Cyclists who park in town need a lock that they can carry on the bike every day, that goes round the frame and a post or stand, and that a thief with hand tools can't open quickly. We want a keyed folding bike lock: a chain of flat links that folds up like a carpenter's rule.

Folded, it must lock to itself, so that it can't fall open in a bag or on the bike. The rider often has one hand on the bicycle. The closed end must therefore stay in place by itself while the other hand turns the key. Parts that lie against the bicycle must not mark its paint. The lock lives outdoors, in rain, road salt and grit, and gets little care.

It is sold through cycle shops in the middle of the price range. It needs no bracket or mount of its own, and has to fit no other product.

| Target | Limit |
|---|---|
| Loop length, along the middle of the links | at least 800 mm |
| Folded size | at most 240 x 90 x 55 mm |
| Mass | at most 1.9 kg |
| Pull on the locked loop | 10 kN without opening |
| Hand hacksaw or battery drill, at any point | 5 minutes without opening |
| Hard twist on the key against its stops | 1.5 N m without damage |
| Different keys | at least 200,000 |
| Volume | 100,000 a year |
| Factory cost | at most 25 euros |

## Design

**What a thief and a rider do to it**

The 10 kN pull runs through every link and joint and through the lock in the head, so no plastic or soft casting may lie in that path. Saws and drills go for the joints and the keyhole, which need hard faces of their own. The rider wants few movements, and soft surfaces where the lock meets the frame.

**How many links, and how thick**

The head sits on top of the folded stack. The first link hangs from its left cheek. The last one ends in a bare tongue that enters from below at the right. Head and end radii add 69.5 mm to the link's length.

| Choice | Taken | Weighed | Why it loses |
|---|---|---|---|
| Links | six of 145 mm | four | 800 mm needs 191 mm each, which folds to 261 |
| | | five | an odd number leaves the free end at the foot, away from the head |
| | | eight | two more layers make the head 100 mm wide |
| Thickness | 5.5 mm | 8 mm | head 98 mm wide, mass about 2.1 kg |
| Latch | dead bolt | sprung latch | shuts by itself, but a shim can push it back |
| Cylinder | turning discs | pin tumblers | a spring behind every pin in grit, and a blow can bounce the pins |
| Lock body | drawn steel box | milled block | most of the block becomes chips, 100,000 times a year |
| | | folded sheet | has a seam to prise open |

**Joints that resist drill and saw**

Links lie at a pitch of 8.6 mm, which leaves 3.1 mm between their steel. A hardened ring, 21 x 2.5 mm, fills most of that gap and spins under a saw. A wave washer takes the rest. It presses with 115 N, so friction is about 115 x 0.15 x 8.2 mm x 2 faces = 0.28 N m. One link of 0.2 kg held level needs 0.14 N m.

Each rivet between two links has a 12.3 mm shoulder, on which one link turns, and an 11 mm tail clamped in the other. Head and shoulder are hard. The tail stays soft so that it can be flared. A hard plug with a 15.3 mm cap then covers the flare, so a drill meets hard steel at both ends.

**Holding the tongue**

The bolt's nose, 5 x 8 mm, passes through a window in the tongue. Before the tongue it lies in a bridge plate, beyond it in a keeper plate. It is thus in double shear: 10,000 / (2 x 40) = 125 MPa. Both plates stand on the floor of the steel box, the armour. An anchor closes the armour's open end and carries the first rivet. Four pins in blind holes hold the anchor in.

A crank pin on the cylinder, 6 mm off its axis, moves the bolt 2 x 6 x sin 47.5° = 8.8 mm. Shut, the bolt passes the tongue by 2.75 mm; open, it clears it by 0.6 mm. No spring closes it, so a wire clip snaps into two notches of the tongue and holds it for the key. I estimate 15 N, still to be tested.

**Enough keys for two years' locks**

Each disc has one of five cuts, and at least one disc must be uncut to drive the cup that holds them. Seven discs give 5^7 - 4^7 = 61,741 codes, and eight give 5^8 - 4^8 = 325,089. So there are eight, 0.8 mm thick, with fixed spacers between them so that one disc doesn't drag the next.

The key turns 90° and takes each disc along by its own angle, which lines up the notches. A 3.5 mm roller, the sidebar, drops 1.5 mm into them and frees the cup, which turns 95° more. A bowed spacer keeps the discs from drifting. A hard disc that spins guards the front of the stack, and two sprung shutters cover the keyhole.

**Where the cost aim decides**

Housing and cup carry none of the pull. They can be die-cast in zinc with channels, stops and bearings in one shot, instead of being machined from brass or steel. The armour is drawn in one piece, and small hard parts are stamped.

| Pieces | Material | Process, and what it asks |
|---|---|---|
| Links | case-hardening steel 18CrNiMo7-6, zinc-plated | blank, case-harden, plate; webs of about one thickness; the tongue's bevels ground while soft |
| Bolt, keeper, bridge, guard rings, drill guard | case-hardening steel 16MnCr5, zinc-plated | blank, case-harden, plate; webs of about one thickness |
| Drill plugs | the same | cold-head, roll the groove, case-harden |
| Rivets | 42CrMo4 | cold-head, induction-harden head and shoulder only |
| Anchor | 42CrMo4 | investment-cast, drill, harden; filleted lug |
| Armour | DC01 | deep-draw, pierce, mill, case-harden, zinc, paint; inner radii of two thicknesses |
| Housing, cup | zinc | die-cast with draft; the cup bored parallel |
| Discs, bowed spacer, clip | spring steel 301 | stamp or bend |
| Spacers, shutter springs | stainless 304 | stamp or coil |
| Key | nickel silver | blank, mill the code |
| Jackets, key grip | PP | mould over the metal; eyes left bare |
| Pads | TPE | second shot over the jackets |
| Shell halves, shutters | PC-ABS, acetal | injection-mould; even walls |
| Cover | silicone | mould on a core, stretch over the shell |

Bought: needle roller 3.5 x 11.8, coiled pins 5 x 12, wave washers, and two 2.2 x 9.5 screws.

**Putting it together**

1. Mould jackets and pads on the links. Rivet the chain from the anchor on, flaring each tail before its plug goes in.
2. Stack discs and spacers in the cup to the key's code. Add roller and drill guard, put the housing over them and stake its lugs.
3. Fit bolt, bridge and clip. Slide keeper and housing into the armour, shut it with the anchor and drive the pins.
4. Lay the shutters in the back shell, screw the halves together and pull the cover on. Try the key, the folding and the locking.

**Check against the brief**

| Target | Verdict |
|---|---|
| Loop 800 mm | met: 6 x 145 + 52 across the head = 922 mm |
| 240 x 90 x 55 mm | met: about 215 x 83 x 48 |
| 1.9 kg | met: about 1.70 kg |
| 10 kN | not shown: by the sums below, the anchor's lug and the links' eyes may yield |
| Saw and drill | to be tested |
| 1.5 N m on the key | to be tested; the deepest cut sees up to about 270 MPa in torsion |
| 200,000 keys | met: 325,089 |
| 100,000 a year | to be tested in a pilot run; no piece needs long machining |
| 25 euros | not costed; cast zinc, the drawn box and stamped plates serve it, but every piece and the assembly must be priced before release |
| Locks to itself when folded | met: the tongue enters the head in the folded stack as it does round a frame |
| Stays in for the key | to be tested, with the clip |
| Paint | not met yet: at the joints the drill plugs lie only 0.05 mm below the jackets' faces, and the bare tongue can scratch while it is threaded through. The plugs must sit deeper, and the tongue needs a soft coating that still fits its slot; neither is in the model yet |
| Rain, salt, grit | to be tested |

Under 10 kN the plain sums are mild: rivet 105 MPa, link eye 10,000 / 61 = 164 MPa, tongue at its window 117 MPa. Bending is the open question. The first link pulls beside the anchor's lug. If the lug were as thin as a link, the offset would be 8.6 mm: 10,000 x 8.6 / 121 = 710 MPa across its full width, and 86,000 / 58 = 1,480 MPa beside the rivet's hole if all the bending passes there. Even hardened steel may yield at that. So the lug is 8 mm thick, with a recess 2.5 mm deep for the rivet's head, which lets all six rivets be alike. It sees 10,000 x 9.85 / 256 = 385 MPa across its full width, and about 95,000 / 92 = 1,030 MPa beside the hole. Quenched and tempered 42CrMo4 yields at about 900 MPa, so the lug must become thicker or wider there, and then needs the pull test too. The offset of 8.6 mm also bends the links' eyes, which are 5.5 mm thick. The links are therefore of 18CrNiMo7-6, which costs more than 16MnCr5 but has a stronger core; but the 1,480 MPa worked out above for a lug of their section is more than that core's strength, about 1,200 MPa. How much of the bending reaches the eyes must be worked out, and they must be thickened if it is too much, before the pull test can confirm them. Only 1.5 mm of the bolt's flat rests on the keeper's sill: 5,000 / (5 x 1.5) = 670 MPa. That sill, the armour's floor beside the tongue's slot and the anchor's pins also need the pull test.

Other trade-offs are mine:

- The cylinder has no seal; it relies on grease, shutters and drain holes.
- The washers leave the joints no end play.
- The folded links stand in line, so the rider must fan them before the tongue comes out.
- The lock doesn't shut without the key.

design.py (build123d, millimetres) builds the pieces and their assembly, and ends with product, the parts list, where each made piece names the folder of its shop programs. Its other words: bodies: what moves as one, the first standing still; joins: how the copies of a body hold; joints: a tree, each at 0 in the pose drawn; after: joints that move first; holds_by: the pair that keeps a setting, or hand, or load; lifted: off the floor for this move; flexible: thin and springy; stops: copies that meet at the end of a range; loops: pins that close a linkage; followers: pushed along until they touch; springs: their two ends; order: each copy with the way it comes from, and how far; show: about six seconds of the product at work; stands: false if it is held, hung or bolted down; comes_out: pulls right out; along: threaded on before the wire is fixed; limp: a chain's hinge; pushed: stays until it is moved on; bends: pressed aside as the other moves; yearly: how many are made in a year; spec: the ratings, loads, sizes and flows of such a product; turn: leaves its place by turning. Part 1 of 2:

FILE: design.py
"""Keyed folding bicycle lock: six riveted bars, and a head with a disc cylinder and a dead bolt."""
from functools import cache
from math import copysign, cos, radians, sin, tan

from build123d import *


GAP, FIT = 0.1, 0.25  # FIT: the play beside a cast, drawn or moulded face
DRAFT, BORE_DRAFT = 1, 0.55

# Bars, jackets and rivets
BARS, BAR_T, LINK = 6, 5.5, 145  # LINK: from pivot to pivot
LAYER, STACK_X = 8.6, 0.5  # pitch of the bars, and middle of their stack
JACKET_T, JACKET_EDGE, JACKET_LEAD, PAD_PROUD = 8, 2.5, 0.7, 0.15
RAMP_FROM, RAMP_TO, SEAM, TONGUE_FROM = 37, 42, 55, 83  # from the middle of a bar
END_R, WAIST_R = 14, 13  # half widths of a jacket
TONGUE_CORNER, TONGUE_LEAD, LEAD_ANGLE = 4, 2, 30  # the tongue's tip
SEAM_ANGLE, SEAM_R, SEAM_STEP = 17, 6, 0.1  # the hard point on each flat, and the step at the pad's end
EDGE_WALL, RAIL_H = 2, 1  # plastic on the steel's edge, and the hard rail in it
PIVOT_D, TAIL_D, SINK, PIVOT_PLAY = 12.5, 11, 1.5, 0.2  # rivet holes and their countersinks
HEAD_PROUD, RIVET_EDGE, RIVET_ROOM = 0.6, 0.4, 16.5
SLUG_D, SLUG_L, SLUG_PROUD = 7, 3, 1.2  # the drill plug's stem, and its cap's height over the bar
SLUG_LIP, SLUG_BAND = 0.5, 0.8  # step and length of the stem's collar, and of the groove under it
RING_D, RING_T, RING_ROOM = 21, 2.5, 21.6
WAVE_OD, WAVE_ID, WAVE_T, WAVE_FREE = 20, 12.6, 0.35, 1.05  # the wave washer of each joint
BAR_X = [STACK_X + (k - (BARS - 1) / 2) * LAYER for k in range(BARS)]
BAR_Z, EYE_R, STEEL_GAP = END_R + LINK / 2, END_R - EDGE_WALL, LAYER - BAR_T
SINK_D, FLARE_Z = PIVOT_D + 2 * SINK, BAR_T - (PIVOT_D - TAIL_D) / 2  # the mouth of every countersink, and the top of a rivet's flare

# Steel of the head. The head's pieces have their origin on the cylinder's axis, at height HEAD_Z.
HEAD_Z = 190
ARMOUR_T, ARMOUR_R, ARMOUR_Y, ARMOUR_END, ARMOUR_FOOT, ARMOUR_TOP = 2.5, 7.5, 19, 33, -16, 18
GATE_R, KEYHOLE_D = 0.5, 8  # corners of the slot for the tongue, and the keyhole
PLUG_L, FLANGE_T, LUG_T, LUG_TOP, LUG_ROOT = 14, 2, 8, 10, 1  # the anchor
PIN_D, PIN_L, PIN_BORE, PIN_TIP_D, PIN_TAPER = 5, 12, 2.5, 4.85, 1.3  # ISO 8748 coiled spring pins
PIN_HOLE, PIN_SINK_D, PIN_SPARE, PIN_AT = 5.5, 5.6, 1, [(-18, -4), (-18, 6)]  # their holes, two in each side wall; PIN_SPARE: depth under a pin
PLATE_T, PLATE_R, BRIDGE_W, KEEPER_INSET, KEEPER_R = 3.5, 3, 27, 1.7, 5  # bridge and keeper
FOOT_W, FOOT_H, FOOT_PITCH, FOOT_R, MORTISE_H = 5.5, 1.3, 13, 0.6, 2.5  # the keeper's feet
STUD_D, STUD_AT = 5, [(-7, 7.5), (7, 7.5)]  # its half-sheared studs
CLIP_D, CLIP_R, CLIP_Y, CLIP_TIP, CLIP_FREE = 1.2, 2, 14, 5, 4  # the tongue's wire clip; CLIP_FREE: degrees of preload on each leg
HUMP_Y, HUMP_Z, HUMP_ANGLE = 11.4, 4.5, 35  # the humps in its legs
CLIP_FLARE, KERB_W, KERB_H = 40, 0.6, 1.2  # the angle of its tips, and the housing's kerbs that they stand behind
FLOOR_Z, ROOF_Z, ANCHOR_Z = ARMOUR_FOOT + ARMOUR_T, ARMOUR_TOP - ARMOUR_T, END_R + LINK - HEAD_Z
INSIDE_Y, GATE_W, GATE_L = ARMOUR_Y - ARMOUR_T - FIT, BAR_T + 2 * FIT, 2 * (EYE_R + FIT)
LUG_X, BRIDGE_X, KEEPER_X = BAR_X[0] - BAR_T / 2 - STEEL_GAP, BAR_X[-1] - GATE_W / 2 - PLATE_T, BAR_X[-1] + GATE_W / 2
MOUTH_X, PLUG_END, TONGUE_TO = LUG_X + FLANGE_T + GAP, LUG_X + PLUG_L, HEAD_Z + ROOF_Z - CLIP_D - 3 * GAP - BAR_Z
PIN_PLACES = [Location((x, side * ARMOUR_Y, z), (-90 * side, 0, 0)) for side in (-1, 1) for x, z in PIN_AT]
STUD_H, PIN_DEPTH = ARMOUR_END - ARMOUR_T - KEEPER_X - PLATE_T, PIN_L + PIN_SPARE - ARMOUR_T - FIT

# Cylinder, bolt and housing
CUP_Y, CUP_D, CUP_BASE, CUP_BORE, BORE_STOCK, CUP_PLAY, BARREL_D = 0.5, 18, 1.7, 14.1, 0.4, 0.25, 23
DISC_D, DISC_T, SPACER_T, GUARD_T, SMALL_R = 14, 0.8, 0.6, 1.2, 0.4
LEAF_T, LEAF_H, LEAF_SLOPE, LEAF_FREE = 0.15, 0.8, 8.5, 17  # the bowed spacer; it is bent LEAF_FREE degrees further than it sits
# Each lock has a code of its own: any eight of the five cuts with a 0 among them, 325,089 in all
CODE, CUTS, CODE_STEP = (0, 3, 1, 4, 2, 3, 1, 0), 5, 18  # this key's cuts from its tip, and degrees a step
FALSE_R, FALSE_DEPTH = 1.2, 0.25  # false notches
DISC_TURN, CUP_TURN, TAB_PLAY, TAB_ANGLE, TAB_R = 90, 95, 0.6, 20, 8.5
SIDEBAR_D, SIDEBAR_L, SIDEBAR_DROP, FLANK = 3.5, 11.8, 1.5, 40  # a DIN 5402 needle roller, and its vees
CRANK_R, CRANK_D, CRANK_L = 6, 4.7, 5.1
PEG_R, PEG_D, PEG_L, PEG_SHORT = 5.5, 4, 1.5, 2  # the cup's stop; its groove is wider than it, and so PEG_SHORT degrees shorter
BOLT_T, BOLT_FOOT, BOLT_FROM, BOLT_TO, BOLT_SLOT, BOLT_R, BOLT_PLAY = 5, -13.2, -3.4, 27.5, 5, 2, 0.15  # BOLT_PLAY: under the cup
NOSE_Z, NOSE_H, WINDOW = -4.5, 8, (8.4, 8.8, 1.5)  # the bolt's nose, and its window in bridge, tongue and keeper
ZINC_WALL, ZINC_BACK, ZINC_RIBS, DRAIN_D = 2.2, 4, (-9, 3), 3
STAKE_L, STAKE_W, STAKE_R, DENT_R = 1.2, 3, 8.8, 11  # the housing's staked lugs, and the dents behind them
DISC_PITCH, BOLT_Y, SIDEBAR_R = DISC_T + SPACER_T, CUP_Y - BOLT_PLAY - BOLT_T / 2, (DISC_D + SIDEBAR_D) / 2
STACK_L, LEAF_DIP = len(CODE) * DISC_PITCH, DISC_D / 2 * tan(radians(LEAF_SLOPE))
LEAF_R = (LEAF_DIP + LEAF_T - LEAF_H) / (1 / cos(radians(LEAF_SLOPE)) - 1)
CUP_L, FEET_Y = CUP_BASE + STACK_L + LEAF_H - 2 * GAP, [BOLT_Y - FOOT_PITCH / 2, BOLT_Y + FOOT_PITCH / 2]
STROKE, CRANK_Z = 2 * CRANK_R * sin(radians(CUP_TURN / 2)), -CRANK_R * cos(radians(CUP_TURN / 2))
CYLINDER = Plane((0, CUP_Y, 0), x_dir=(-1, 0, 0), z_dir=(0, 1, 0))  # under the cup, as seen from the key

# Key and keyhole
BLADE_W, BLADE_T, BLADE_L, BLADE_LEAD, CUT_W = 6, 3, 27, 0.8, 1.5  # each cut is centred on its disc
KEYWAY_W, KEYWAY_D, KEYWAY_EYE, KEY_PLAY = 3.2, 7.2, 4, 1.8  # KEY_PLAY: degrees each way in the keyway
BOW_W, BOW_L, BOW_HOLE, BOW_HOLE_AT = 19, 18, 7, 37
GRIP_T, GRIP_WALL, GRIP_CORNER, GRIP_EDGE, GRIP_HOLE = 6.5, 1.8, 7, 1.5, 4.5
SHUTTER_L, SHUTTER_H, SHUTTER_T, SHUTTER_OPEN = 7, 11, 2.8, 4
JAW_L, JAW_H, JAW_RAMP = SHUTTER_OPEN + 1, 9, (1.6, 2.2)  # a shutter's jaw is longer than its travel, and never leaves its channel
RECESS_W, RECESS_DEPTH = 8, 0.6  # in a shutter's tail, for the stub of its gate
COIL_D, COIL_WIRE, COIL_FREE, COIL_FROM, COIL_TO = 2.5, 0.25, 10.5, 4, 13  # a shutter's spring, and its seats when shut
KEY_CUTS = [(BLADE_LEAD + k * DISC_PITCH + (DISC_T - CUT_W) / 2, cut * CODE_STEP) for k, cut in enumerate(CODE) if cut]  # start from the tip, angle
SHUTTER_Y, COIL_L = ARMOUR_Y + GAP, COIL_TO - COIL_FROM - BLADE_T / 2

# Shell and cover
HULL_Z, HULL_X = (-57, -34, -14, 6, 26), (39, 40.5, 41.5, 41.4, 41)  # heights and half widths
HULL_Y = (17.3, 21.8, 23.9, 24, 22.8)  # half depths
HULL_TOP, HULL_FOOT, CROWN_R, SIDE_CROWN, HULL_CORNER, HULL_EDGE = 24.5, -55.5, 240, 1.2, 6, 5
OPENING_X, OPENING_Z, OPENING_CUT, OPENING_R, TIP_Z, BEVEL_Y = 26.3, -15.8, 5, 2.5, -52.5, 22
CAP_Z, CAP_X, CAP_R, CAP_SLOPE, CAP_BEVEL_Y, COVER_SEAM = 13.3, 18.3, 4, 44, 22.8, 0.5
GROOVES, GROOVE_W, GROOVE_DEPTH, GROOVE_EDGE = 5, 0.7, 1.2, 0.8
BADGE_Z, BADGE_W, BADGE_H, BADGE_RIM, BADGE_FLOOR, BADGE_FLARE = 0.5, 38.5, 11, 1.4, 23.4, 35
SCALLOP_AT, SCALLOP_TURN, SCALLOP_DEPTH = (34.3, -19.8, 2), 35, 6.5
SCALLOP_FLOOR, SCALLOP_MOUTH = (4.5, 10, 2), (30, 39, 8)  # width, height, radius
SLOTS = {-1: (-1.5, 4.7, 19.5, 4, 1.8), 1: (-1.7, 1.7, 14.5, 1.6, 1.6)}  # left, right: inner and outer edge, height, inner and outer radius
COVER_T, SHELL_T, SHELL_CORNER, CAP_T, LIP_T, LIP_Y = 2.6, 2.2, 11.5, 2.8, 1.8, 16.5
COLLAR_W, COLLAR_H, KEYHOLE_FLARE, CHEEK_LEAD_Z, RIB_X, RIB_T = 32, 15, 20, -48.5, 13, 1.4
SCREW_AT, SCREW_D, SCREW_L, SCREW_SEAT = [(-33.3, 15.3), (33.5, -38)], 2.2, 9.5, 2.5
BOSS_D, POCKET_D, CLEAR_D, PILOT_D, PILOT_L = 7, 4.6, 2.4, 1.8, 8
FRONT_HALF, BACK_HALF, REACH = 1, -1, 30  # ways along Plane.XZ's normal, and a length that passes through a half

UP = (Align.CENTER, Align.CENTER, Align.MIN)


def rounded(corners):
    """A face through corners (x, y, radius)."""
    with BuildSketch() as face:
        Polygon(*[(x, y) for x, y, _ in corners], align=None)
        for x, y, r in corners:
            if r:
                fillet(face.vertices().sort_by_distance((x, y, 0))[0], r)
    return face.sketch


# ---------------------------------------------------------------- Chain

def bar_outline(inset, square_end=None, corner=0):
    """A bar along x, with a waist; both ends are round, or the one at -x is cut square."""
    end, waist, left = END_R - inset, WAIST_R - inset, -(square_end or LINK / 2)
    side = [(left, end, corner), (-RAMP_TO, end, 0), (-RAMP_FROM, waist, 0), (RAMP_FROM, waist, 0), (RAMP_TO, end, 0), (LINK / 2, end, 0)]
    with BuildSketch() as outline:
        add(rounded([(x, -y, r) for x, y, r in side] + side[::-1]))
        with Locations([(LINK / 2, 0)] + ([] if square_end else [(left, 0)])):
            Circle(end)
    return outline.sketch


def make_bar():
    """A rivet's tail is set in the eye at +x; the other eye turns on the next rivet."""
    with BuildPart() as bar:
        extrude(bar_outline(EDGE_WALL), BAR_T / 2, both=True)
        with Locations((LINK / 2, 0, BAR_T / 2)):
            CounterSinkHole(TAIL_D / 2, SINK_D / 2, counter_sink_angle=90)
        with Locations(Location((-LINK / 2, 0, -BAR_T / 2), (180, 0, 0))):
            CounterSinkHole(PIVOT_D / 2, SINK_D / 2, counter_sink_angle=90)
    return bar.part


def make_locking_bar():
    """The tongue's bevels lead it into the armour. With the clip in its two notches, it has its window in line with the bolt."""
    run, root = TONGUE_LEAD / tan(radians(LEAD_ANGLE)), HUMP_Y - CLIP_D / 2 / cos(radians(HUMP_ANGLE))
    half = (END_R - root) / tan(radians(HUMP_ANGLE))
    with BuildPart() as bar:
        with BuildSketch() as face:
            add(bar_outline(EDGE_WALL, TONGUE_TO, TONGUE_CORNER))
            with Locations((BAR_Z - HEAD_Z - HUMP_Z, 0)), PolarLocations(0, 2):
                add(rounded([(0, root, CLIP_R), (half, END_R, 0), (-half, END_R, 0)]), mode=Mode.SUBTRACT)
            fillet(face.vertices(Select.LAST).group_by(lambda v: round(abs(v.Y), 1))[-1], CLIP_R)
            with Locations((BAR_Z - HEAD_Z - NOSE_Z, BOLT_Y)):
                RectangleRounded(*WINDOW, rotation=90, mode=Mode.SUBTRACT)
        extrude(amount=BAR_T / 2, both=True)
        with BuildSketch(Plane.XZ), Locations((-TONGUE_TO, 0)), GridLocations(0, BAR_T, 1, 2):
            Polygon((-run, 0), (0, -TONGUE_LEAD), (run, 0), (0, TONGUE_LEAD), align=None)
        extrude(amount=END_R, both=True, mode=Mode.SUBTRACT)
        with Locations((LINK / 2, 0, BAR_T / 2)):
            CounterSinkHole(TAIL_D / 2, SINK_D / 2, counter_sink_angle=90)
    return bar.part


def sheath(square_end=None, proud=0):
    """All the plastic round a bar, hard or soft."""
    with BuildPart() as form:
        extrude(bar_outline(-proud, square_end), JACKET_T / 2 + proud, both=True)
        rims = [e for e in form.edges() if abs(e.center().Z) > GAP]
        fillet([e for e in rims if not (square_end and e.center().X < -LINK / 2)], JACKET_EDGE + proud)
        if square_end:
            chamfer(form.faces().sort_by(Axis.X)[0].edges(), JACKET_LEAD)
        extrude(bar_outline(EDGE_WALL, square_end), BAR_T / 2, both=True, mode=Mode.SUBTRACT)
    return form.part


def pad_zone():
    """Where the sheath is soft: the waist, less a hard point on each flat and a hard rail along each edge."""
    slope, half = tan(radians(SEAM_ANGLE)), END_R - SEAM_STEP
    point = rounded([(SEAM - half / slope, 0, SEAM_R), (SEAM + 1 / slope, -half - 1, 0), (SEAM + 1 / slope, half + 1, 0)])
    with BuildPart() as zone:
        Box(2 * SEAM, 3 * END_R, 2 * JACKET_T)
        with BuildSketch(), PolarLocations(0, 2):
            add(point)
        extrude(amount=JACKET_T, both=True, taper=DRAFT, mode=Mode.SUBTRACT)
        extrude(bar_outline(EDGE_WALL - RAIL_H), BAR_T / 2, both=True, mode=Mode.SUBTRACT)
    return zone.part


def make_jacket(square_end=None):
    """Each eye stays bare: for the rivet on one side, for the guard ring on the other."""
    with BuildPart() as jacket:
        add(sheath(square_end))
        add(pad_zone(), mode=Mode.SUBTRACT)
        for end in (1,) if square_end else (1, -1):
            for way, d in ((end, RIVET_ROOM), (-end, RING_ROOM)):
                with BuildSketch(), Locations((end * LINK / 2, 0)):
                    Circle(d / 2)
                extrude(amount=way * JACKET_T, mode=Mode.SUBTRACT)
    return jacket.part


def make_locking_jacket():
    return make_jacket(TONGUE_FROM)


def make_pad():
    with BuildPart() as pad:
        add(sheath(proud=PAD_PROUD))
        add(pad_zone(), mode=Mode.INTERSECT)
    return pad.part


def rivet_head():
    """Half section (r, z) of head and shoulder; z = 0 is the step that the tail's bar is set against."""
    face, r, rim = -LAYER, (PIVOT_D - PIVOT_PLAY) / 2, SINK_D / 2
    top = face - HEAD_PROUD
    return [(0, top), (rim - RIVET_EDGE, top), (rim, top + RIVET_EDGE), (rim, face), (r, face + rim - r), (r, 0)]


def make_rivet():
    """As set: the hollow tail fills its hole, is flared into the foot of the countersink, and is clinched into the drill plug's groove."""
    r, floor = TAIL_D / 2, FLARE_Z - SLUG_L - FIT
    with BuildPart() as rivet:
        with BuildSketch(Plane.XZ):
            Polygon(*rivet_head(), (r, 0), (r, FLARE_Z - SINK), (r + SINK, FLARE_Z), (0, FLARE_Z), align=None)
        revolve()
        add(make_drill_plug(), mode=Mode.SUBTRACT)
        with Locations((0, 0, floor)):
            Cylinder(SLUG_D / 2, 2 * FIT, align=UP, mode=Mode.SUBTRACT)
    return rivet.part


def plug_section():
    """Half section (r, z) of the drill plug's stem, collar and cap, as headed; z = 0 is the rivet's step."""
    r, rim, tip, under, top = SLUG_D / 2, SINK_D / 2 - GAP, FLARE_Z - SLUG_L, FLARE_Z - SLUG_BAND, BAR_T + SLUG_PROUD
    return [(0, tip), (r - FIT, tip), (r, tip + FIT), (r, under), (r + SLUG_LIP, under), (r + SLUG_LIP, FLARE_Z),
            (TAIL_D / 2 + SINK - GAP, FLARE_Z), (rim, BAR_T), (rim, BAR_T + 2 * GAP), (TAIL_D / 2, top), (0, top)]


def make_drill_plug():
    """Its hard cap covers the whole flare, and lies in the countersink, where no chisel gets under it.
    As it is pressed in, its collar pushes the tail's metal into the groove below."""
    with BuildPart() as plug:
        with BuildSketch(Plane.XZ):
            Polygon(*plug_section(), align=None)
            with Locations((SLUG_D / 2, FLARE_Z - SLUG_BAND)):
                Rectangle(SLUG_LIP, SLUG_BAND, align=Align.MAX, mode=Mode.SUBTRACT)
        revolve()
    return plug.part


def make_wave_washer():
    """Three waves, at their working height. It takes up the joint's end play, and its friction keeps the stack folded."""
    wave, turns = (STEEL_GAP - RING_T - WAVE_T) / 2, [radians(a) for a in range(0, 360, 10)]
    rims = [Edge.make_spline([(d / 2 * cos(a), d / 2 * sin(a), wave + wave * cos(3 * a)) for a in turns], periodic=True) for d in (WAVE_ID, WAVE_OD)]
    with BuildPart() as washer:
        extrude(Face.make_surface_from_curves(*rims), WAVE_T, dir=(0, 0, 1))
    return washer.part


def make_guard_ring():
    with BuildPart() as ring:
        Cylinder(RING_D / 2, RING_T, align=UP)
        Hole(PIVOT_D / 2)
    return ring.part


# ---------------------------------------------------------------- Steel of the head

def armour_form(inset, mouth=MOUTH_X):
    """The drawn box, filled; its mouth is toward -x."""
    with BuildPart() as form:
        with Locations((mouth, 0, ARMOUR_FOOT + inset)):
            Box(ARMOUR_END - inset - mouth, 2 * (ARMOUR_Y - inset), ARMOUR_TOP - ARMOUR_FOOT - 2 * inset, align=(Align.MIN, Align.CENTER, Align.MIN))
        fillet(form.edges() - form.faces().sort_by(Axis.X)[0].edges(), ARMOUR_R - inset)
    return form.part


def make_armour():
    """The slot in its floor guides the tongue. Two mortises carry the floor on flat through the drawn corner, for the keeper's feet, and drain it."""
    with BuildPart() as armour:
        add(armour_form(0))
        add(armour_form(ARMOUR_T), mode=Mode.SUBTRACT)
        with BuildSketch(), Locations((BAR_X[-1], 0)):
            RectangleRounded(GATE_W, GATE_L, GATE_R)
        extrude(amount=ARMOUR_FOOT, mode=Mode.SUBTRACT)
        with BuildSketch(Plane.YZ.offset(KEEPER_X)), Locations([(y, FLOOR_Z + MORTISE_H / 2) for y in FEET_Y]):
            SlotCenterToCenter(FOOT_W - FOOT_R, MORTISE_H)
        extrude(amount=ARMOUR_END, mode=Mode.SUBTRACT)
        with Locations(Location((0, ARMOUR_Y, 0), (-90, 0, 0))):
            Hole(KEYHOLE_D / 2, ARMOUR_T)
        with Locations(PIN_PLACES):
            Hole(PIN_HOLE / 2, ARMOUR_T)
    return armour.part


def anchor_casting():
    """A plug that shuts the armour's mouth and bears on its four walls, a flange that stops on its rim, and a lug thicker than a bar."""
    with BuildPart() as casting:
        for inset, end in ((0, LUG_X + FLANGE_T), (ARMOUR_T + FIT, PLUG_END)):
            extrude(armour_form(inset, LUG_X).faces().sort_by(Axis.X)[0], end - LUG_X, dir=(1, 0, 0))
        with BuildSketch(Plane.YZ.offset(LUG_X)):
            add(lug_outline(0))
        extrude(amount=-LUG_T)
        root = casting.edges().filter_by_position(Axis.X, LUG_X - GAP, LUG_X + GAP)
        fillet(root.sort_by_distance((LUG_X, 0, LUG_TOP - EYE_R))[:4], LUG_ROOT)
    return casting.part


def lug_outline(grow):
    with BuildSketch() as face:
        SlotArc(Edge.make_line((0, ANCHOR_Z), (0, LUG_TOP - EYE_R)), 2 * (EYE_R + grow))
    return face.sketch


def make_anchor():
    """The first rivet turns in its lug, with its head in a recess. The pins' holes are blind, so that they can't be driven out."""
    with BuildPart() as anchor:
        add(anchor_casting())
        with Locations(Location((LUG_X - BAR_T, 0, ANCHOR_Z), (0, -90, 0))):
            CounterSinkHole(PIVOT_D / 2, SINK_D / 2, BAR_T, 90)
            Cylinder(RIVET_ROOM / 2, LUG_T - BAR_T, align=UP, mode=Mode.SUBTRACT)
        with Locations(PIN_PLACES), Locations((0, 0, -ARMOUR_T - FIT)):
            CounterSinkHole(PIN_D / 2, PIN_SINK_D / 2, PIN_DEPTH, 90)
    return anchor.part


def window_plate(outline):
    """The bolt's nose lies just over the sill of its window."""
    with BuildPart() as plate:
        with BuildSketch():
            add(outline)
            with Locations((BOLT_Y, NOSE_Z - NOSE_H / 2 - GAP)):
                RectangleRounded(*WINDOW, align=(Align.CENTER, Align.MIN), mode=Mode.SUBTRACT)
        extrude(amount=PLATE_T)
    return plate.part

def keeper_blank():
    """Cut back from the armour's drawn corners, it rises at a slant from each foot; its feet are off centre, so that it goes in one way only."""
    inset = ARMOUR_T + KEEPER_INSET
    y, sill, hip, top = ARMOUR_Y - inset, FLOOR_Z + FOOT_H, ARMOUR_FOOT + ARMOUR_R, ARMOUR_TOP - inset
    feet = [(at + side * FOOT_W / 2, z, FOOT_R) for at in FEET_Y for side, z in ((-1, sill), (-1, FLOOR_Z), (1, FLOOR_Z), (1, sill))]
    return window_plate(rounded([(-y, hip, KEEPER_R), *feet, (y, hip, KEEPER_R), (y, top, KEEPER_R), (-y, top, KEEPER_R)]))


def make_keeper():
    """It bears the bolt beyond the tongue: its feet stand in the armour's mortises, and its studs against the end wall."""
    with BuildPart() as keeper:
        add(keeper_blank())
        for z, mode in ((0, Mode.SUBTRACT), (PLATE_T, Mode.ADD)):
            with Locations([(*at, z) for at in STUD_AT]):
                Cylinder(STUD_D / 2, STUD_H, align=UP, mode=mode)
    return keeper.part

def make_bridge():
    """It stands from the armour's floor to its roof, bears the bolt before the tongue, and backs the tongue up to its tip."""
    y, top = BRIDGE_W / 2, ROOF_Z - FIT
    return window_plate(rounded([(-y, FLOOR_Z, PLATE_R), (y, FLOOR_Z, PLATE_R), (y, top, PLATE_R), (-y, top, PLATE_R)]))


def clip_corners():
    """The middle of the clip's wire (y, z), from tip to tip."""
    slope, flare = radians(HUMP_ANGLE), radians(CLIP_FLARE)
    leg = [(HUMP_Y + CLIP_TIP * sin(flare), HUMP_Z - CLIP_TIP * cos(flare)), (HUMP_Y, HUMP_Z),
           (CLIP_Y, HUMP_Z + (CLIP_Y - HUMP_Y) / tan(slope)), (CLIP_Y, ROOF_Z - GAP - CLIP_D / 2)]
    return leg + [(-y, z) for y, z in leg[::-1]]


def make_tongue_clip():
    """Seated in the armour's upper corners, it straddles the tongue's tip and holds it home, with 15 N, while the key is turned."""
    with BuildPart() as clip:
        with BuildLine() as path:
            FilletPolyline(*clip_corners(), radius=CLIP_R)
        with BuildSketch(path.wire() ^ 0):
            Circle(CLIP_D / 2)
        sweep(path=path.wire())
    return clip.part


def make_bolt():
    """Its nose slides in the bridge and its tail on the armour's floor; the crank pin runs in its slot."""
    top, step, left, right = NOSE_Z + NOSE_H / 2, NOSE_Z - NOSE_H / 2, (STROKE - BOLT_SLOT) / 2, (STROKE + BOLT_SLOT) / 2
    root = BRIDGE_X - FIT - BOLT_R
    with BuildPart() as bolt:
        with BuildSketch():
            add(rounded([(BOLT_FROM, BOLT_FOOT, BOLT_R), (root, BOLT_FOOT, BOLT_R), (root, step, BOLT_R), (BOLT_TO, step, BOLT_R / 2), (BOLT_TO, top, BOLT_R / 2),
                         (right, top, BOLT_R / 2), (right, -CRANK_R, 0), (left, -CRANK_R, 0), (left, top, BOLT_R / 2), (BOLT_FROM, top, BOLT_R)]))
            with Locations((STROKE / 2, -CRANK_R)):
                Circle(BOLT_SLOT / 2, mode=Mode.SUBTRACT)
        extrude(amount=BOLT_T / 2, both=True)
    return bolt.part


def make_anchor_pin():
    """As driven, flush: it is 5.15 to 5.35 across when free, and its coils close up in the hard hole."""
    r, tip, bore = PIN_D / 2, PIN_TIP_D / 2, PIN_BORE / 2
    with BuildPart() as pin:
        with BuildSketch(Plane.XZ):
            Polygon((bore, 0), (bore, -PIN_L), (tip, -PIN_L), (r, PIN_TAPER - PIN_L), (r, -PIN_TAPER), (tip, 0), align=None)
        revolve()
    return pin.part


# ---------------------------------------------------------------- Cylinder and key

def vee(r, way):
    """A round-rooted seat for the sidebar at radius r on +y; it opens outward (way 1) or inward (-1)."""
    apex, depth = r - way * SIDEBAR_D / 2 / sin(radians(FLANK)), way * (SIDEBAR_D + SMALL_R)
    half = depth * tan(radians(FLANK))
    return rounded([(0, apex, (SIDEBAR_D - GAP) / 2), (half, apex + depth, 0), (-half, apex + depth, 0)])


def sector(r, middle, angle):
    with BuildSketch() as face:
        with BuildLine():
            arc = CenterArc((0, 0), r, middle - angle / 2, angle)
            Polyline(arc @ 1, (0, 0), arc @ 0)
        make_face()
    return face.sketch


def cylinder_bore():
    """The cup's seat in the housing, with the groove for the sidebar, and an arc in its floor whose ends stop the cup's peg."""
    with BuildPart() as bore:
        with BuildSketch(CYLINDER):
            Circle((CUP_D + CUP_PLAY) / 2)
            add(vee(SIDEBAR_R + GAP, -1))
        extrude(amount=ARMOUR_Y, taper=-BORE_DRAFT)
        with BuildSketch(CYLINDER):
            with BuildLine(mode=Mode.PRIVATE):
                arc = CenterArc((0, 0), PEG_R, 90 - (CUP_TURN - PEG_SHORT) / 2, CUP_TURN - PEG_SHORT)
            SlotArc(arc, PEG_D + 3 * GAP)
        extrude(amount=-PEG_L - FIT, taper=BORE_DRAFT)
    return bore.part


def clip_slot():
    """Its floor rises to a kerb on each side of the tongue. With the tongue out, the clip's tips close on the kerbs, which keep it seated."""
    floor, run = clip_corners()[0][1] - CLIP_D / 2, KERB_H * tan(radians(CLIP_FLARE))
    with BuildPart() as slot:
        with BuildSketch(Plane.XY.offset(floor)), Locations((BAR_X[-1], 0)):
            Rectangle(CLIP_D + 3 * GAP, 2 * ARMOUR_Y)
        extrude(amount=ROOF_Z, taper=-BORE_DRAFT)
        with BuildSketch(Plane.YZ.offset(BAR_X[-1])), Locations((0, floor + KERB_H / 2)):
            Trapezoid(GATE_L + 2 * (KERB_W + run), KERB_H, 90 - CLIP_FLARE)
        extrude(amount=CLIP_D, both=True, mode=Mode.SUBTRACT)
    return slot.part


def housing_casting():
    """Holds the cylinder and guides the bolt. Its fork takes bridge, tongue and clip, and shuts the keeper in; fork and ribs bear on the armour."""
    rear, fork, end = PLUG_END + FIT, BRIDGE_X - GAP - ZINC_WALL, KEEPER_X - GAP
    length = fork + ZINC_WALL / 2 - rear
    channel_w, channel_top = BOLT_T + 2 * FIT, NOSE_Z + NOSE_H / 2 + FIT
    with BuildPart() as housing:
        with BuildSketch() as plan:
            with Locations((rear, CUP_Y - PEG_L)):
                Rectangle(length, ZINC_BACK, align=(Align.MIN, Align.CENTER))
            with Locations((end, 0)):
                Rectangle(end - fork, 2 * INSIDE_Y, align=(Align.MAX, Align.CENTER))
                Rectangle(end - BRIDGE_X, GATE_L, align=(Align.MAX, Align.CENTER), mode=Mode.SUBTRACT)
            with Locations((BRIDGE_X + PLATE_T / 2, 0)):
                Rectangle(PLATE_T + 2 * GAP, BRIDGE_W + 2 * FIT, mode=Mode.SUBTRACT)
            with Locations([(x, 0) for x in ZINC_RIBS]):
                Rectangle(ZINC_WALL, INSIDE_Y, align=(Align.CENTER, Align.MAX))
            fillet(plan.vertices(), SMALL_R)
        extrude(amount=-ROOF_Z, taper=DRAFT)
        mirror(about=Plane.XY)
        for height in (FLOOR_Z, channel_top + ZINC_WALL):
            with BuildSketch(), Locations((rear, BOLT_Y)):
                RectangleRounded(length, channel_w + 2 * ZINC_WALL, SMALL_R, align=(Align.MIN, Align.CENTER))
            extrude(amount=height, taper=DRAFT)
        with BuildSketch(CYLINDER):
            Circle(BARREL_D / 2)
            with Locations((0, SIDEBAR_R)):
                Circle(SIDEBAR_D / 2 + ZINC_WALL)
        extrude(amount=INSIDE_Y - CUP_Y)
        add(armour_form(ARMOUR_T + FIT), mode=Mode.INTERSECT)
        add(cylinder_bore(), mode=Mode.SUBTRACT)
        with BuildSketch(), Locations((0, CUP_Y + CUP_L / 2)):
            Circle(DRAIN_D / 2)
        extrude(amount=FLOOR_Z, taper=-DRAFT, mode=Mode.SUBTRACT)
        with BuildSketch(Plane.XY.offset(channel_top)), Locations((0, BOLT_Y)):
            Rectangle(2 * KEEPER_X, channel_w)
        extrude(amount=ARMOUR_FOOT, taper=-BORE_DRAFT, mode=Mode.SUBTRACT)
        add(clip_slot(), mode=Mode.SUBTRACT)
    return housing.part


def make_housing():
    """As staked: three lugs, pushed in from the barrel's rim, hold the drill guard down on the sprung stack."""
    on_guard = CYLINDER.offset(CUP_BASE + STACK_L + LEAF_H + GUARD_T)
    with BuildPart() as housing:
        add(housing_casting())
        for r, mode in ((STAKE_R, Mode.ADD), (DENT_R, Mode.SUBTRACT)):
            with BuildSketch(on_guard), PolarLocations(r, 3, -90):
                Rectangle(STAKE_L, STAKE_W)
            extrude(amount=INSIDE_Y - on_guard.origin.Y, mode=mode)
    return housing.part


def cup_room():
    """As cast: the bore for the discs, a recess for the key's tip, the sidebar's slot at +y and the window for the discs' tabs at -y."""
    with BuildPart() as room:
        with BuildSketch(Plane.XY.offset(CUP_BASE)):
            Circle(CUP_BORE / 2 - BORE_STOCK)
            Rectangle(SIDEBAR_D + GAP, CUP_D, align=(Align.CENTER, Align.MIN))
            add(sector(CUP_D, -90, DISC_TURN + TAB_ANGLE))
        extrude(amount=CUP_L, taper=-BORE_DRAFT)
        with Locations((0, 0, CUP_BASE - BLADE_LEAD)):
            Cylinder(KEYWAY_D / 2, BLADE_LEAD, align=UP)
    return room.part


def cup_casting():
    """Under its base, the crank pin drives the bolt, and a short peg opposite takes the key's force at both stops."""
    with BuildPart() as cup:
        Cone(CUP_D / 2, CUP_D / 2 + CUP_L * tan(radians(BORE_DRAFT)), CUP_L, align=UP)
        add(cup_room(), mode=Mode.SUBTRACT)
        for r, angle, d, length in ((CRANK_R, -90, CRANK_D, CRANK_L), (PEG_R, 90, PEG_D, PEG_L)):
            with BuildSketch(), PolarLocations(r, 1, angle - CUP_TURN / 2):
                Circle(d / 2)
            extrude(amount=-length, taper=BORE_DRAFT)
    return cup.part


def make_cup():
    """Bored parallel, so that the discs can't give way under the sidebar."""
    with BuildPart() as cup:
        add(cup_casting())
        with Locations((0, 0, CUP_L)):
            Hole(CUP_BORE / 2, CUP_L - CUP_BASE)
    return cup.part


def keyway():
    """The blade bears on both flats at once, near their opposite ends, and so turns a disc by a couple."""
    with BuildSketch() as way:
        Circle(KEYWAY_D / 2)
        Rectangle(KEYWAY_W, 2 * KEYWAY_D, mode=Mode.INTERSECT)
        Circle(KEYWAY_EYE / 2)
    return way.sketch


def rim_corners(face):
    return face.vertices().filter_by(lambda v: Vector(v).length > DISC_D / 2 - GAP)


def make_disc(cut):
    """The deeper its cut, the less a disc turns, and the nearer to the sidebar its notch starts.
    False notches mislead a pick; the uncut disc, which drives the cup and lifts the sidebar, has none."""
    with BuildPart() as disc:
        with BuildSketch() as face:
            Circle(DISC_D / 2)
            add(sector(TAB_R, -90 - DISC_TURN / 2, TAB_ANGLE - 2 * TAB_PLAY))
            add(vee(SIDEBAR_R - SIDEBAR_DROP, 1), rotation=cut * CODE_STEP - DISC_TURN, mode=Mode.SUBTRACT)
            if cut:
                with Locations([Rot(Z=k * CODE_STEP) * Pos(DISC_D / 2 + FALSE_R - FALSE_DEPTH) for k in range(1, CUTS) if abs(k - cut) > 1]):
                    Circle(FALSE_R, mode=Mode.SUBTRACT)
            fillet(rim_corners(face), SMALL_R)
            add(keyway(), mode=Mode.SUBTRACT)
        extrude(amount=DISC_T)
    return disc.part


def make_spacer(thickness=SPACER_T):
    """Its tab fills the cup's window, so that no disc drags the next."""
    with BuildPart() as spacer:
        with BuildSketch() as face:
            Circle(DISC_D / 2)
            add(sector(TAB_R, -90, DISC_TURN + TAB_ANGLE - 4 * TAB_PLAY))
            add(vee(SIDEBAR_R - SIDEBAR_DROP - 2 * GAP, 1), mode=Mode.SUBTRACT)
            fillet(rim_corners(face), SMALL_R)
            Circle(KEYHOLE_D / 2, mode=Mode.SUBTRACT)
        extrude(amount=thickness)
    return spacer.part


def make_bowed_spacer():
    """Its crown presses the stack on to the cup's floor with 4 N: each disc stays in its cut of the key, and where the key left it.
    A pull on the turned key flattens it: its wide arc springs back, and under the last spacer its tab stays in the cup's window."""
    back = [(-DISC_D / 2, LEAF_H, 0), (0, LEAF_H - LEAF_DIP, LEAF_R), (DISC_D / 2, LEAF_H, 0)]
    with BuildPart() as leaf:
        with BuildSketch(Plane.XZ):
            add(rounded([(x, z - LEAF_T, r) for x, z, r in back] + back[::-1]))
        extrude(amount=DISC_D, both=True)
        add(make_spacer(2 * LEAF_H), mode=Mode.INTERSECT)
    return leaf.part


def make_drill_guard():
    with BuildPart() as guard:
        with BuildSketch():
            Circle(CUP_D / 2)
            add(keyway(), mode=Mode.SUBTRACT)
        extrude(amount=GUARD_T)
    return guard.part


def make_sidebar():
    with BuildPart() as pin:
        Cylinder(SIDEBAR_D / 2, SIDEBAR_L, align=UP)
        chamfer(pin.edges().filter_by(GeomType.CIRCLE), GAP)
    return pin.part


def key_blank():
    """Blade and bow along +z, from the tip."""
    side = [(BLADE_W / 2, 0, BLADE_W / 4), (BLADE_W / 2, BLADE_L, BLADE_W / 3), (BOW_W / 2, BLADE_L, BOW_W / 5), (BOW_W / 2, BLADE_L + BOW_L, BOW_W / 3)]
    with BuildPart() as blank:
        with BuildSketch(Plane.XZ):
            add(rounded(side + [(-x, y, r) for x, y, r in side[::-1]]))
            with Locations((0, BOW_HOLE_AT)):
                Circle(BOW_HOLE / 2, mode=Mode.SUBTRACT)
        extrude(amount=BLADE_T / 2, both=True)
    return blank.part


def make_key():
    """Each cut takes off two opposite corners, so that the key turns by its angle before it meets the disc."""
    with BuildPart() as key:
        add(key_blank())
        for z, angle in KEY_CUTS:
            with BuildSketch(Plane.XY.offset(z)):
                Circle(BLADE_W)
                Rectangle(3 * BLADE_W, BLADE_T, rotation=-angle, mode=Mode.SUBTRACT)
            extrude(amount=CUT_W, mode=Mode.SUBTRACT)
        with BuildSketch(Plane.YZ), GridLocations(BLADE_T, 0, 2, 1):
            RegularPolygon(BLADE_LEAD, 4)
        extrude(amount=BLADE_W, both=True, mode=Mode.SUBTRACT)
    return key.part


def make_key_grip():
    with BuildPart() as grip:
        with BuildSketch(Plane.XZ), Locations((0, BLADE_L + BOW_L / 2)):
            RectangleRounded(BOW_W + 2 * GRIP_WALL, BOW_L + 2 * GRIP_WALL, GRIP_CORNER)
        extrude(amount=GRIP_T / 2, both=True)
        fillet(grip.faces().filter_by(Axis.Y).edges(), GRIP_EDGE)
        with Locations(Location((0, 0, BOW_HOLE_AT), (90, 0, 0))):
            Hole(GRIP_HOLE / 2)
        add(key_blank(), mode=Mode.SUBTRACT)
    return grip.part


def shutter_outline(play, travel=0):
    """A shutter as seen along the key, with its jaw's edge on x = 0; or, drawn out by its travel, its room in the shell."""
    with BuildSketch() as face:
        Rectangle(SHUTTER_L, JAW_H + 2 * play, align=(Align.MIN, Align.CENTER))
        with Locations((JAW_L, 0)):
            RectangleRounded(SHUTTER_L - JAW_L + travel, SHUTTER_H + 2 * play, SMALL_R, align=(Align.MIN, Align.CENTER))
        with Locations((COIL_FROM, 0)):
            Rectangle(COIL_TO - COIL_FROM, COIL_D + 2 * FIT, align=(Align.MIN, Align.CENTER), mode=Mode.ADD if travel else Mode.SUBTRACT)
    return face.sketch


def make_shutter():
    """Two of them meet over the keyhole and keep spray and grit out; the key's tip parts them by their ramps."""
    run, rise = JAW_RAMP
    with BuildPart() as shutter:
        with BuildSketch():
            add(shutter_outline(0))
            with Locations((SHUTTER_L, 0)):
                Rectangle(RECESS_DEPTH, RECESS_W, align=(Align.MAX, Align.CENTER), mode=Mode.SUBTRACT)
        extrude(amount=SHUTTER_T)
        with BuildSketch(Plane.XZ):
            Polygon((0, SHUTTER_T - rise), (run, SHUTTER_T), (0, SHUTTER_T), align=None)
        extrude(amount=SHUTTER_H, both=True, mode=Mode.SUBTRACT)
    return shutter.part


def make_shutter_spring():
    with BuildPart() as spring:
        Cylinder(COIL_D / 2, COIL_L, align=UP)
        Hole(COIL_D / 2 - COIL_WIRE)
    return spring.part


# ---------------------------------------------------------------- Shell and cover

@cache
def hull(inset, corner=HULL_CORNER):
    """The head's outer form, crowned at its sides, top and foot; or the same form further in."""
    with BuildPart() as body:
        for z, wide, deep in zip(HULL_Z, HULL_X, HULL_Y):
            x, y = wide - inset - SIDE_CROWN, deep - inset
            with BuildSketch(Plane.XY.offset(z)) as plan:
                with BuildLine():
                    for way in (1, -1):
                        ThreePointArc((way * x, -way * y), (way * (x + SIDE_CROWN), 0), (way * x, way * y))
                        Line((way * x, way * y), (-way * x, way * y))
                make_face()
                fillet(plan.vertices(), corner)
        loft()
        for z in (HULL_TOP - CROWN_R, HULL_FOOT + CROWN_R):
            with Locations((0, 0, z)):
                Sphere(CROWN_R - inset, rotation=(0, 90, 0), mode=Mode.INTERSECT)
        fillet(body.faces().filter_by(GeomType.SPHERE).edges(), max(HULL_EDGE - inset, 1))
    return body.part


def cap_outline(grow):
    slope, top = radians(CAP_SLOPE), HULL_Z[-1]
    x, z = CAP_X + grow * tan(slope / 2), CAP_Z - grow
    wide = x + (top - z) / tan(slope)
    return rounded([(-x, z, CAP_R + grow), (x, z, CAP_R + grow), (wide, top, 0), (-wide, top, 0)])


def badge_outline(grow):
    with BuildSketch() as face, Locations((0, BADGE_Z)):
        SlotOverall(BADGE_W + 2 * grow, BADGE_H + 2 * grow)
    return face.sketch


def collar_outline(grow):
    with BuildSketch() as face:
        SlotOverall(COLLAR_W + 2 * grow, COLLAR_H + 2 * grow)
    return face.sketch


def between_cheeks(grow):
    """The right cheek's tip is bevelled, and leads the locking bar's jacket in."""
    x, z, lead = OPENING_X + grow, OPENING_Z + grow, (CHEEK_LEAD_Z - HULL_Z[0]) * tan(radians(LEAD_ANGLE))
    return rounded([(-x, HULL_Z[0], 0), (x + lead, HULL_Z[0], 0), (x, CHEEK_LEAD_Z, 0), (x, z, 0), (-x, z, 0)])


@cache
def shell_outside(way):
    """A half of the shell, filled. Its grooved cap, and its badge or key collar, stand flush in the cover."""
    front = way == FRONT_HALF
    with BuildPart() as raised:
        with BuildSketch(Plane.XZ):
            add(cap_outline(0))
        extrude(amount=way * REACH, taper=DRAFT)
        with BuildSketch(Plane.XZ.offset(way * ARMOUR_Y)):
            add(badge_outline(0) if front else collar_outline(0))
        extrude(amount=way * ARMOUR_Y, taper=DRAFT)
        add(hull(0), mode=Mode.INTERSECT)
    with BuildPart() as grooves:
        with BuildSketch(Plane.XZ), Locations((0, CAP_Z - 1)), GridLocations(LAYER, 0, GROOVES, 1):
            Rectangle(GROOVE_W, REACH, align=(Align.CENTER, Align.MIN))
        extrude(amount=way * REACH, taper=-BORE_DRAFT)
        add(hull(GROOVE_DEPTH), mode=Mode.SUBTRACT)
    with BuildPart() as half:
        add(hull(COVER_T, SHELL_CORNER))
        split(bisect_by=Plane.XZ, keep=Keep.TOP if front else Keep.BOTTOM)
        add(raised.part)
        add(grooves.part, mode=Mode.SUBTRACT)
        along = half.edges(Select.LAST).filter_by(lambda e: abs((e % 0.5).X) < GAP)
        fillet(along.filter_by(lambda e: hull(0).shell().distance_to(e @ 0.5) < GAP), GROOVE_EDGE)
        with BuildSketch(Plane.XZ):
            add(between_cheeks(GAP))
        extrude(amount=way * REACH, taper=-DRAFT, mode=Mode.SUBTRACT)
        if front:
            with BuildSketch(Plane.XZ.offset(BADGE_FLOOR)):
                add(badge_outline(-BADGE_RIM))
        else:
            with BuildSketch(Plane.XZ.offset(-SHUTTER_Y - SHUTTER_T)):
                Circle(KEYHOLE_D / 2)
        extrude(amount=way * LIP_Y, taper=-(BADGE_FLARE if front else KEYHOLE_FLARE), mode=Mode.SUBTRACT)
        with BuildSketch(Plane.XZ.offset(PILOT_L if front else -SCREW_SEAT)), Locations(SCREW_AT):
            Circle(POCKET_D / 2)
        extrude(amount=way * REACH, taper=-BORE_DRAFT, mode=Mode.SUBTRACT)
    return half.part

@cache
def shell_room(way):
    """The hollow of a half: it leaves bosses, the cheeks' inner walls, and ribs and a lip that locate the armour."""
    front, ease = way == FRONT_HALF, 2 * FIT
    foot, lug_seat = ARMOUR_FOOT - ease, Plane.YZ.offset(LUG_X - LUG_T - ease).rotated((0, 0, way * DRAFT))
    with BuildPart() as under_raised:
        with BuildSketch(Plane.XZ):
            add(cap_outline(-SHELL_T))
            if front:
                add(badge_outline(-SHELL_T))
        extrude(amount=way * REACH, taper=DRAFT)
        add(hull(CAP_T), mode=Mode.INTERSECT)
    with BuildPart() as room:
        add([hull(COVER_T + SHELL_T, SHELL_CORNER - SHELL_T), under_raised.part])
        with BuildSketch(Plane.XZ):
            add(between_cheeks(GAP + LIP_T))
            with Locations(SCREW_AT):
                Circle(BOSS_D / 2)
            with Locations((-RIB_X, ARMOUR_TOP), (RIB_X, ARMOUR_TOP)):
                Rectangle(RIB_T, 2 * (HULL_TOP - ARMOUR_TOP))
        extrude(amount=way * REACH, taper=-BORE_DRAFT, mode=Mode.SUBTRACT)
        add(armour_form(-FIT, LUG_X - FIT))
        for right, height, radius, depth in ((ARMOUR_END + ease, ARMOUR_TOP + ease, ARMOUR_R + ease, ARMOUR_Y - ARMOUR_R), (-LUG_X, 0, 0, LIP_Y)):
            with BuildSketch(Plane.XZ):  # the armour's seat is drafted, and open between the cheeks
                add(rounded([(LUG_X - ease, foot, 0), (right, foot, radius), (right, height, radius), (LUG_X - ease, height, 0)]))
            extrude(amount=way * depth, taper=DRAFT)
        with BuildSketch(lug_seat):
            add(lug_outline(FIT))
        extrude(amount=LUG_T + STEEL_GAP)
        if not front:
            with BuildSketch(Plane.XZ.offset(-ARMOUR_Y)), PolarLocations(0, 2):
                add(shutter_outline(2 * GAP, SHUTTER_OPEN))
            extrude(amount=-SHUTTER_T - 3 * GAP)
        with BuildSketch(Plane.XZ), Locations(SCREW_AT):
            Circle((PILOT_D if front else CLEAR_D) / 2)
        extrude(amount=PILOT_L if front else -SCREW_SEAT, taper=BORE_DRAFT)
        split(bisect_by=Plane.XZ, keep=Keep.TOP if front else Keep.BOTTOM)
    return room.part


def make_shell(way):
    with BuildPart() as shell:
        add(shell_outside(way))
        add(shell_room(way), mode=Mode.SUBTRACT)
    return shell.part


def make_screw():
    """Pan head screw for plastics, 2.2 x 9.5."""
    with BuildPart() as screw:
        with BuildSketch(Plane.XZ):
            Polygon((0, -SCREW_L), (0.2, -SCREW_L), (SCREW_D / 2, 1.8 - SCREW_L), (SCREW_D / 2, 0), (2.1, 0), (2.1, 1.1), (1.4, 1.8), (0, 1.8), align=None)
        revolve()
    return screw.part


def scallop(side):
    """The dish in the cover's left (side -1) or right front corner, with its slot."""
    (x, y, z), (inner, outer, height, inner_r, outer_r) = SCALLOP_AT, SLOTS[side]
    plane = Plane((side * x, y, z), x_dir=(1, 0, 0), z_dir=(0, -1, 0)).rotated((0, 0, side * SCALLOP_TURN))
    top = [(side * inner, height / 2, inner_r), (side * outer, height / 2, outer_r)]
    with BuildPart() as dish:
        for depth, size in ((0, SCALLOP_FLOOR), (SCALLOP_DEPTH, SCALLOP_MOUTH)):
            with BuildSketch(plane.offset(depth)):
                RectangleRounded(*size)
        loft()
        with BuildSketch(plane.offset(-COVER_T)):
            add(rounded((top + [(u, -v, r) for u, v, r in top[::-1]])[::-side]))
        extrude(amount=SCALLOP_DEPTH)
    return dish.part


def make_cover():
    x, z, ease = OPENING_X, OPENING_Z, TIP_Z - HULL_Z[0]
    opening = rounded([(-x - ease, HULL_Z[0], 0), (x + ease, HULL_Z[0], 0), (x, TIP_Z, OPENING_R), (x, z, OPENING_R),
                       (OPENING_CUT - x, z, OPENING_R), (-x, z - OPENING_CUT, OPENING_R), (-x, TIP_Z, OPENING_R)])
    cap, badge = cap_outline(COVER_SEAM), badge_outline(COVER_SEAM)
    with BuildPart() as cover:
        add(hull(0))
        add(hull(COVER_T, SHELL_CORNER), mode=Mode.SUBTRACT)
        with BuildSketch(Plane.XZ):
            add([opening, cap])
        extrude(amount=REACH, both=True, mode=Mode.SUBTRACT)
        for face, way in ((badge, FRONT_HALF), (collar_outline(COVER_SEAM), BACK_HALF)):
            with BuildSketch(Plane.XZ):
                add(face)
            extrude(amount=way * REACH, mode=Mode.SUBTRACT)
        for face, y in ((opening, BEVEL_Y), (opening, -BEVEL_Y), (cap, CAP_BEVEL_Y), (cap, -CAP_BEVEL_Y), (badge, BADGE_FLOOR)):
            with BuildSketch(Plane.XZ.offset(y)):
                add(face)
            extrude(amount=copysign(COVER_T, y), taper=-45, mode=Mode.SUBTRACT)
        for side in SLOTS:
            add([scallop(side), scallop(side).mirror(Plane.XZ)], mode=Mode.SUBTRACT)
    return cover.part


# ---------------------------------------------------------------- Assembly

HEAD = Pos(0, 0, HEAD_Z)
PIVOTS = [(x - BAR_T / 2, 0, END_R if k % 2 else END_R + LINK) for k, x in enumerate(BAR_X)]  # where each rivet's step meets its bar
LAYERS = [Plane((x, 0, BAR_Z), x_dir=(0, 0, -1 if k % 2 else 1), z_dir=(1, 0, 0)).location for k, x in enumerate(BAR_X)]  # head to tail
SHUTTERS = [HEAD * Plane((side * BLADE_T / 2, SHUTTER_Y, 0), x_dir=(side, 0, 0), z_dir=(0, 1, 0)).location for side in (1, -1)]  # parted by the key


def in_cup(z):
    """A place on the cylinder's axis, z above the cup's floor."""
    return HEAD * CYLINDER.offset(CUP_BASE + z).location


if __name__ == "__main__":
    bar, jacket, pad, rivet, ring = make_bar(), make_jacket(), make_pad(), make_rivet(), make_guard_ring()
    plug, washer, spacer, pin, screw = make_drill_plug(), make_wave_washer(), make_spacer(), make_anchor_pin(), make_screw()
    shutter, spring, key_place = make_shutter(), make_shutter_spring(), in_cup(-BLADE_LEAD) * Rot(Z=90)
    discs = [[in_cup(k * DISC_PITCH) * make_disc(cut) for k in range(len(CODE)) if CODE[k] == cut] for cut in range(CUTS)]
    assembly = Compound(children=[
        *[place * bar for place in LAYERS[:-1]],  # Bar
        *[place * jacket for place in LAYERS[:-1]],  # Jacket
        LAYERS[-1] * make_locking_bar(),  # Locking bar-1
        LAYERS[-1] * make_locking_jacket(),  # Locking jacket-1
        *[place * pad for place in LAYERS[:-1]],  # Pad
        LAYERS[-1] * pad,  # Locking pad-1
        *[Location(at, (0, 90, 0)) * rivet for at in PIVOTS],  # Rivet
        *[Location(at, (0, 90, 0)) * plug for at in PIVOTS],  # Drill plug
        *[Location(at, (0, -90, 0)) * ring for at in PIVOTS],  # Guard ring
        *[Location(at, (0, -90, 0)) * Pos(0, 0, RING_T) * washer for at in PIVOTS],  # Wave washer
        HEAD * make_anchor(),  # Anchor-1
        HEAD * make_armour(),  # Armour-1
        HEAD * Plane.YZ.offset(KEEPER_X).location * make_keeper(),  # Keeper-1
        HEAD * Plane.YZ.offset(BRIDGE_X).location * make_bridge(),  # Bridge-1
        HEAD * Plane.YZ.offset(BAR_X[-1]).location * make_tongue_clip(),  # Tongue clip-1
        *[HEAD * place * pin for place in PIN_PLACES],  # Anchor pin
        HEAD * make_housing(),  # Housing-1
        HEAD * Location((0, BOLT_Y, 0), (90, 0, 0)) * make_bolt(),  # Bolt-1
        in_cup(-CUP_BASE) * make_cup(),  # Cup-1
        *discs[0],  # Disc A
        *discs[1],  # Disc B
        *discs[2],  # Disc C
        *discs[3],  # Disc D
        *discs[4],  # Disc E
        *[in_cup(k * DISC_PITCH + DISC_T + (LEAF_H if k == len(CODE) - 1 else 0)) * spacer for k in range(len(CODE))],  # Spacer
        in_cup(STACK_L - SPACER_T) * make_bowed_spacer(),  # Bowed spacer-1
        in_cup(GAP) * Pos(0, SIDEBAR_R) * make_sidebar(),  # Sidebar-1
        in_cup(STACK_L + LEAF_H) * make_drill_guard(),  # Drill guard-1
        key_place * make_key(),  # Key-1
        key_place * make_key_grip(),  # Key grip-1
        *[place * shutter for place in SHUTTERS],  # Shutter
        *[place * Location((COIL_FROM, 0, SHUTTER_T / 2), (0, 90, 0)) * spring for place in SHUTTERS],  # Shutter spring
        HEAD * make_shell(FRONT_HALF),  # Front shell-1
        HEAD * make_shell(BACK_HALF),  # Back shell-1
        *[HEAD * Location((x, SCREW_SEAT, z), (-90, 0, 0)) * screw for x, z in SCREW_AT],  # Screw
        HEAD * make_cover(),  # Cover-1
    ])

HARD, ZINC, BLACK = "case-hardening steel 16MnCr5", "zinc steel", "#1c1c1e plastic"
MADE = {**dict.fromkeys(["Bar", "Locking bar"], ("case-hardening steel 18CrNiMo7-6", ZINC)),
        **dict.fromkeys(["Drill plug", "Guard ring", "Keeper", "Bridge", "Bolt", "Drill guard"], (HARD, ZINC)),
        **dict.fromkeys(["Anchor", "Rivet"], ("alloy steel 42CrMo4", ZINC)),
        **dict.fromkeys(["Jacket", "Locking jacket", "Key grip"], ("PP", BLACK)),
        **dict.fromkeys(["Disc A", "Disc B", "Disc C", "Disc D", "Disc E", "Bowed spacer", "Tongue clip"], ("stainless spring steel 301", "stainless steel")),
        **dict.fromkeys(["Spacer", "Shutter spring"], ("stainless steel 304", "stainless steel")),
        **dict.fromkeys(["Housing", "Cup"], ("zinc", "zinc")),
        **dict.fromkeys(["Front shell", "Back shell"], ("PC-ABS", BLACK)),
        **dict.fromkeys(["Pad", "Locking pad"], ("TPE", "black rubber")),
        "Armour": ("steel DC01", "black paint"), "Key": ("nickel silver", "nickel silver"), "Shutter": ("acetal (POM)", BLACK), "Cover": ("silicone", "black rubber")}
WORDS = {**dict.fromkeys(["Rivet", "Housing"], {"set": True}), **dict.fromkeys(["Bowed spacer", "Tongue clip"], {"flexible": True})}
STEELS, JACKETS, PADS = ([f"{name}-{k}" for k in range(1, BARS)] + [f"Locking {name.lower()}-1"] for name in ("Bar", "Jacket", "Pad"))
RIVETS, PLUGS, RINGS, WASHERS = ([f"{name}-{k + 1}" for k in range(BARS)] for name in ("Rivet", "Drill plug", "Guard ring", "Wave washer"))
DISCS = [f"Disc {'ABCDE'[cut]}-{CODE[:k + 1].count(cut)}" for k, cut in enumerate(CODE)]
SPACERS, PINS = [f"Spacer-{k + 1}" for k in range(len(CODE))], [f"Anchor pin-{k + 1}" for k in range(len(PIN_PLACES))]
TURNED = {**{f"disc {k + 1}": disc for k, disc in enumerate(DISCS)}, "guard": "Drill guard-1"}  # what the key takes along
KEYED = [*SPACERS[:-1], "Bowed spacer-1", SPACERS[-1]]  # what the cup's window holds, from its floor up
SIDES, COIL_AT = {1: 1, 2: -1}, (SHUTTER_Y + SHUTTER_T / 2, HEAD_Z)  # each shutter's way along x, and (y, z) of its spring
PULL, KEY_TORQUE = 10000, 1.5  # rated pull in N, and a hand's full force on the key in N m
LEFT, RIGHT, FRONT, BACK, BELOW, ABOVE = [-1, 0, 0], [1, 0, 0], [0, -1, 0], [0, 1, 0], [0, 0, -1], [0, 0, 1]
ON_AXIS, KEY_RANGE = {"at": [0, CUP_Y, HEAD_Z], "axis": BACK}, [-KEY_PLAY, DISC_TURN + KEY_PLAY]


def put(copies, way=None, travel=30):
    return {"put": copies.split(", "), **({"from": way, "travel": travel} if way else {})}


def pivot(k):
    """A rivet goes through the eye that turns on it, and takes its washer and ring."""
    return [put(WASHERS[k], RIGHT), put(RINGS[k], RIGHT), put(RIVETS[k], LEFT)]
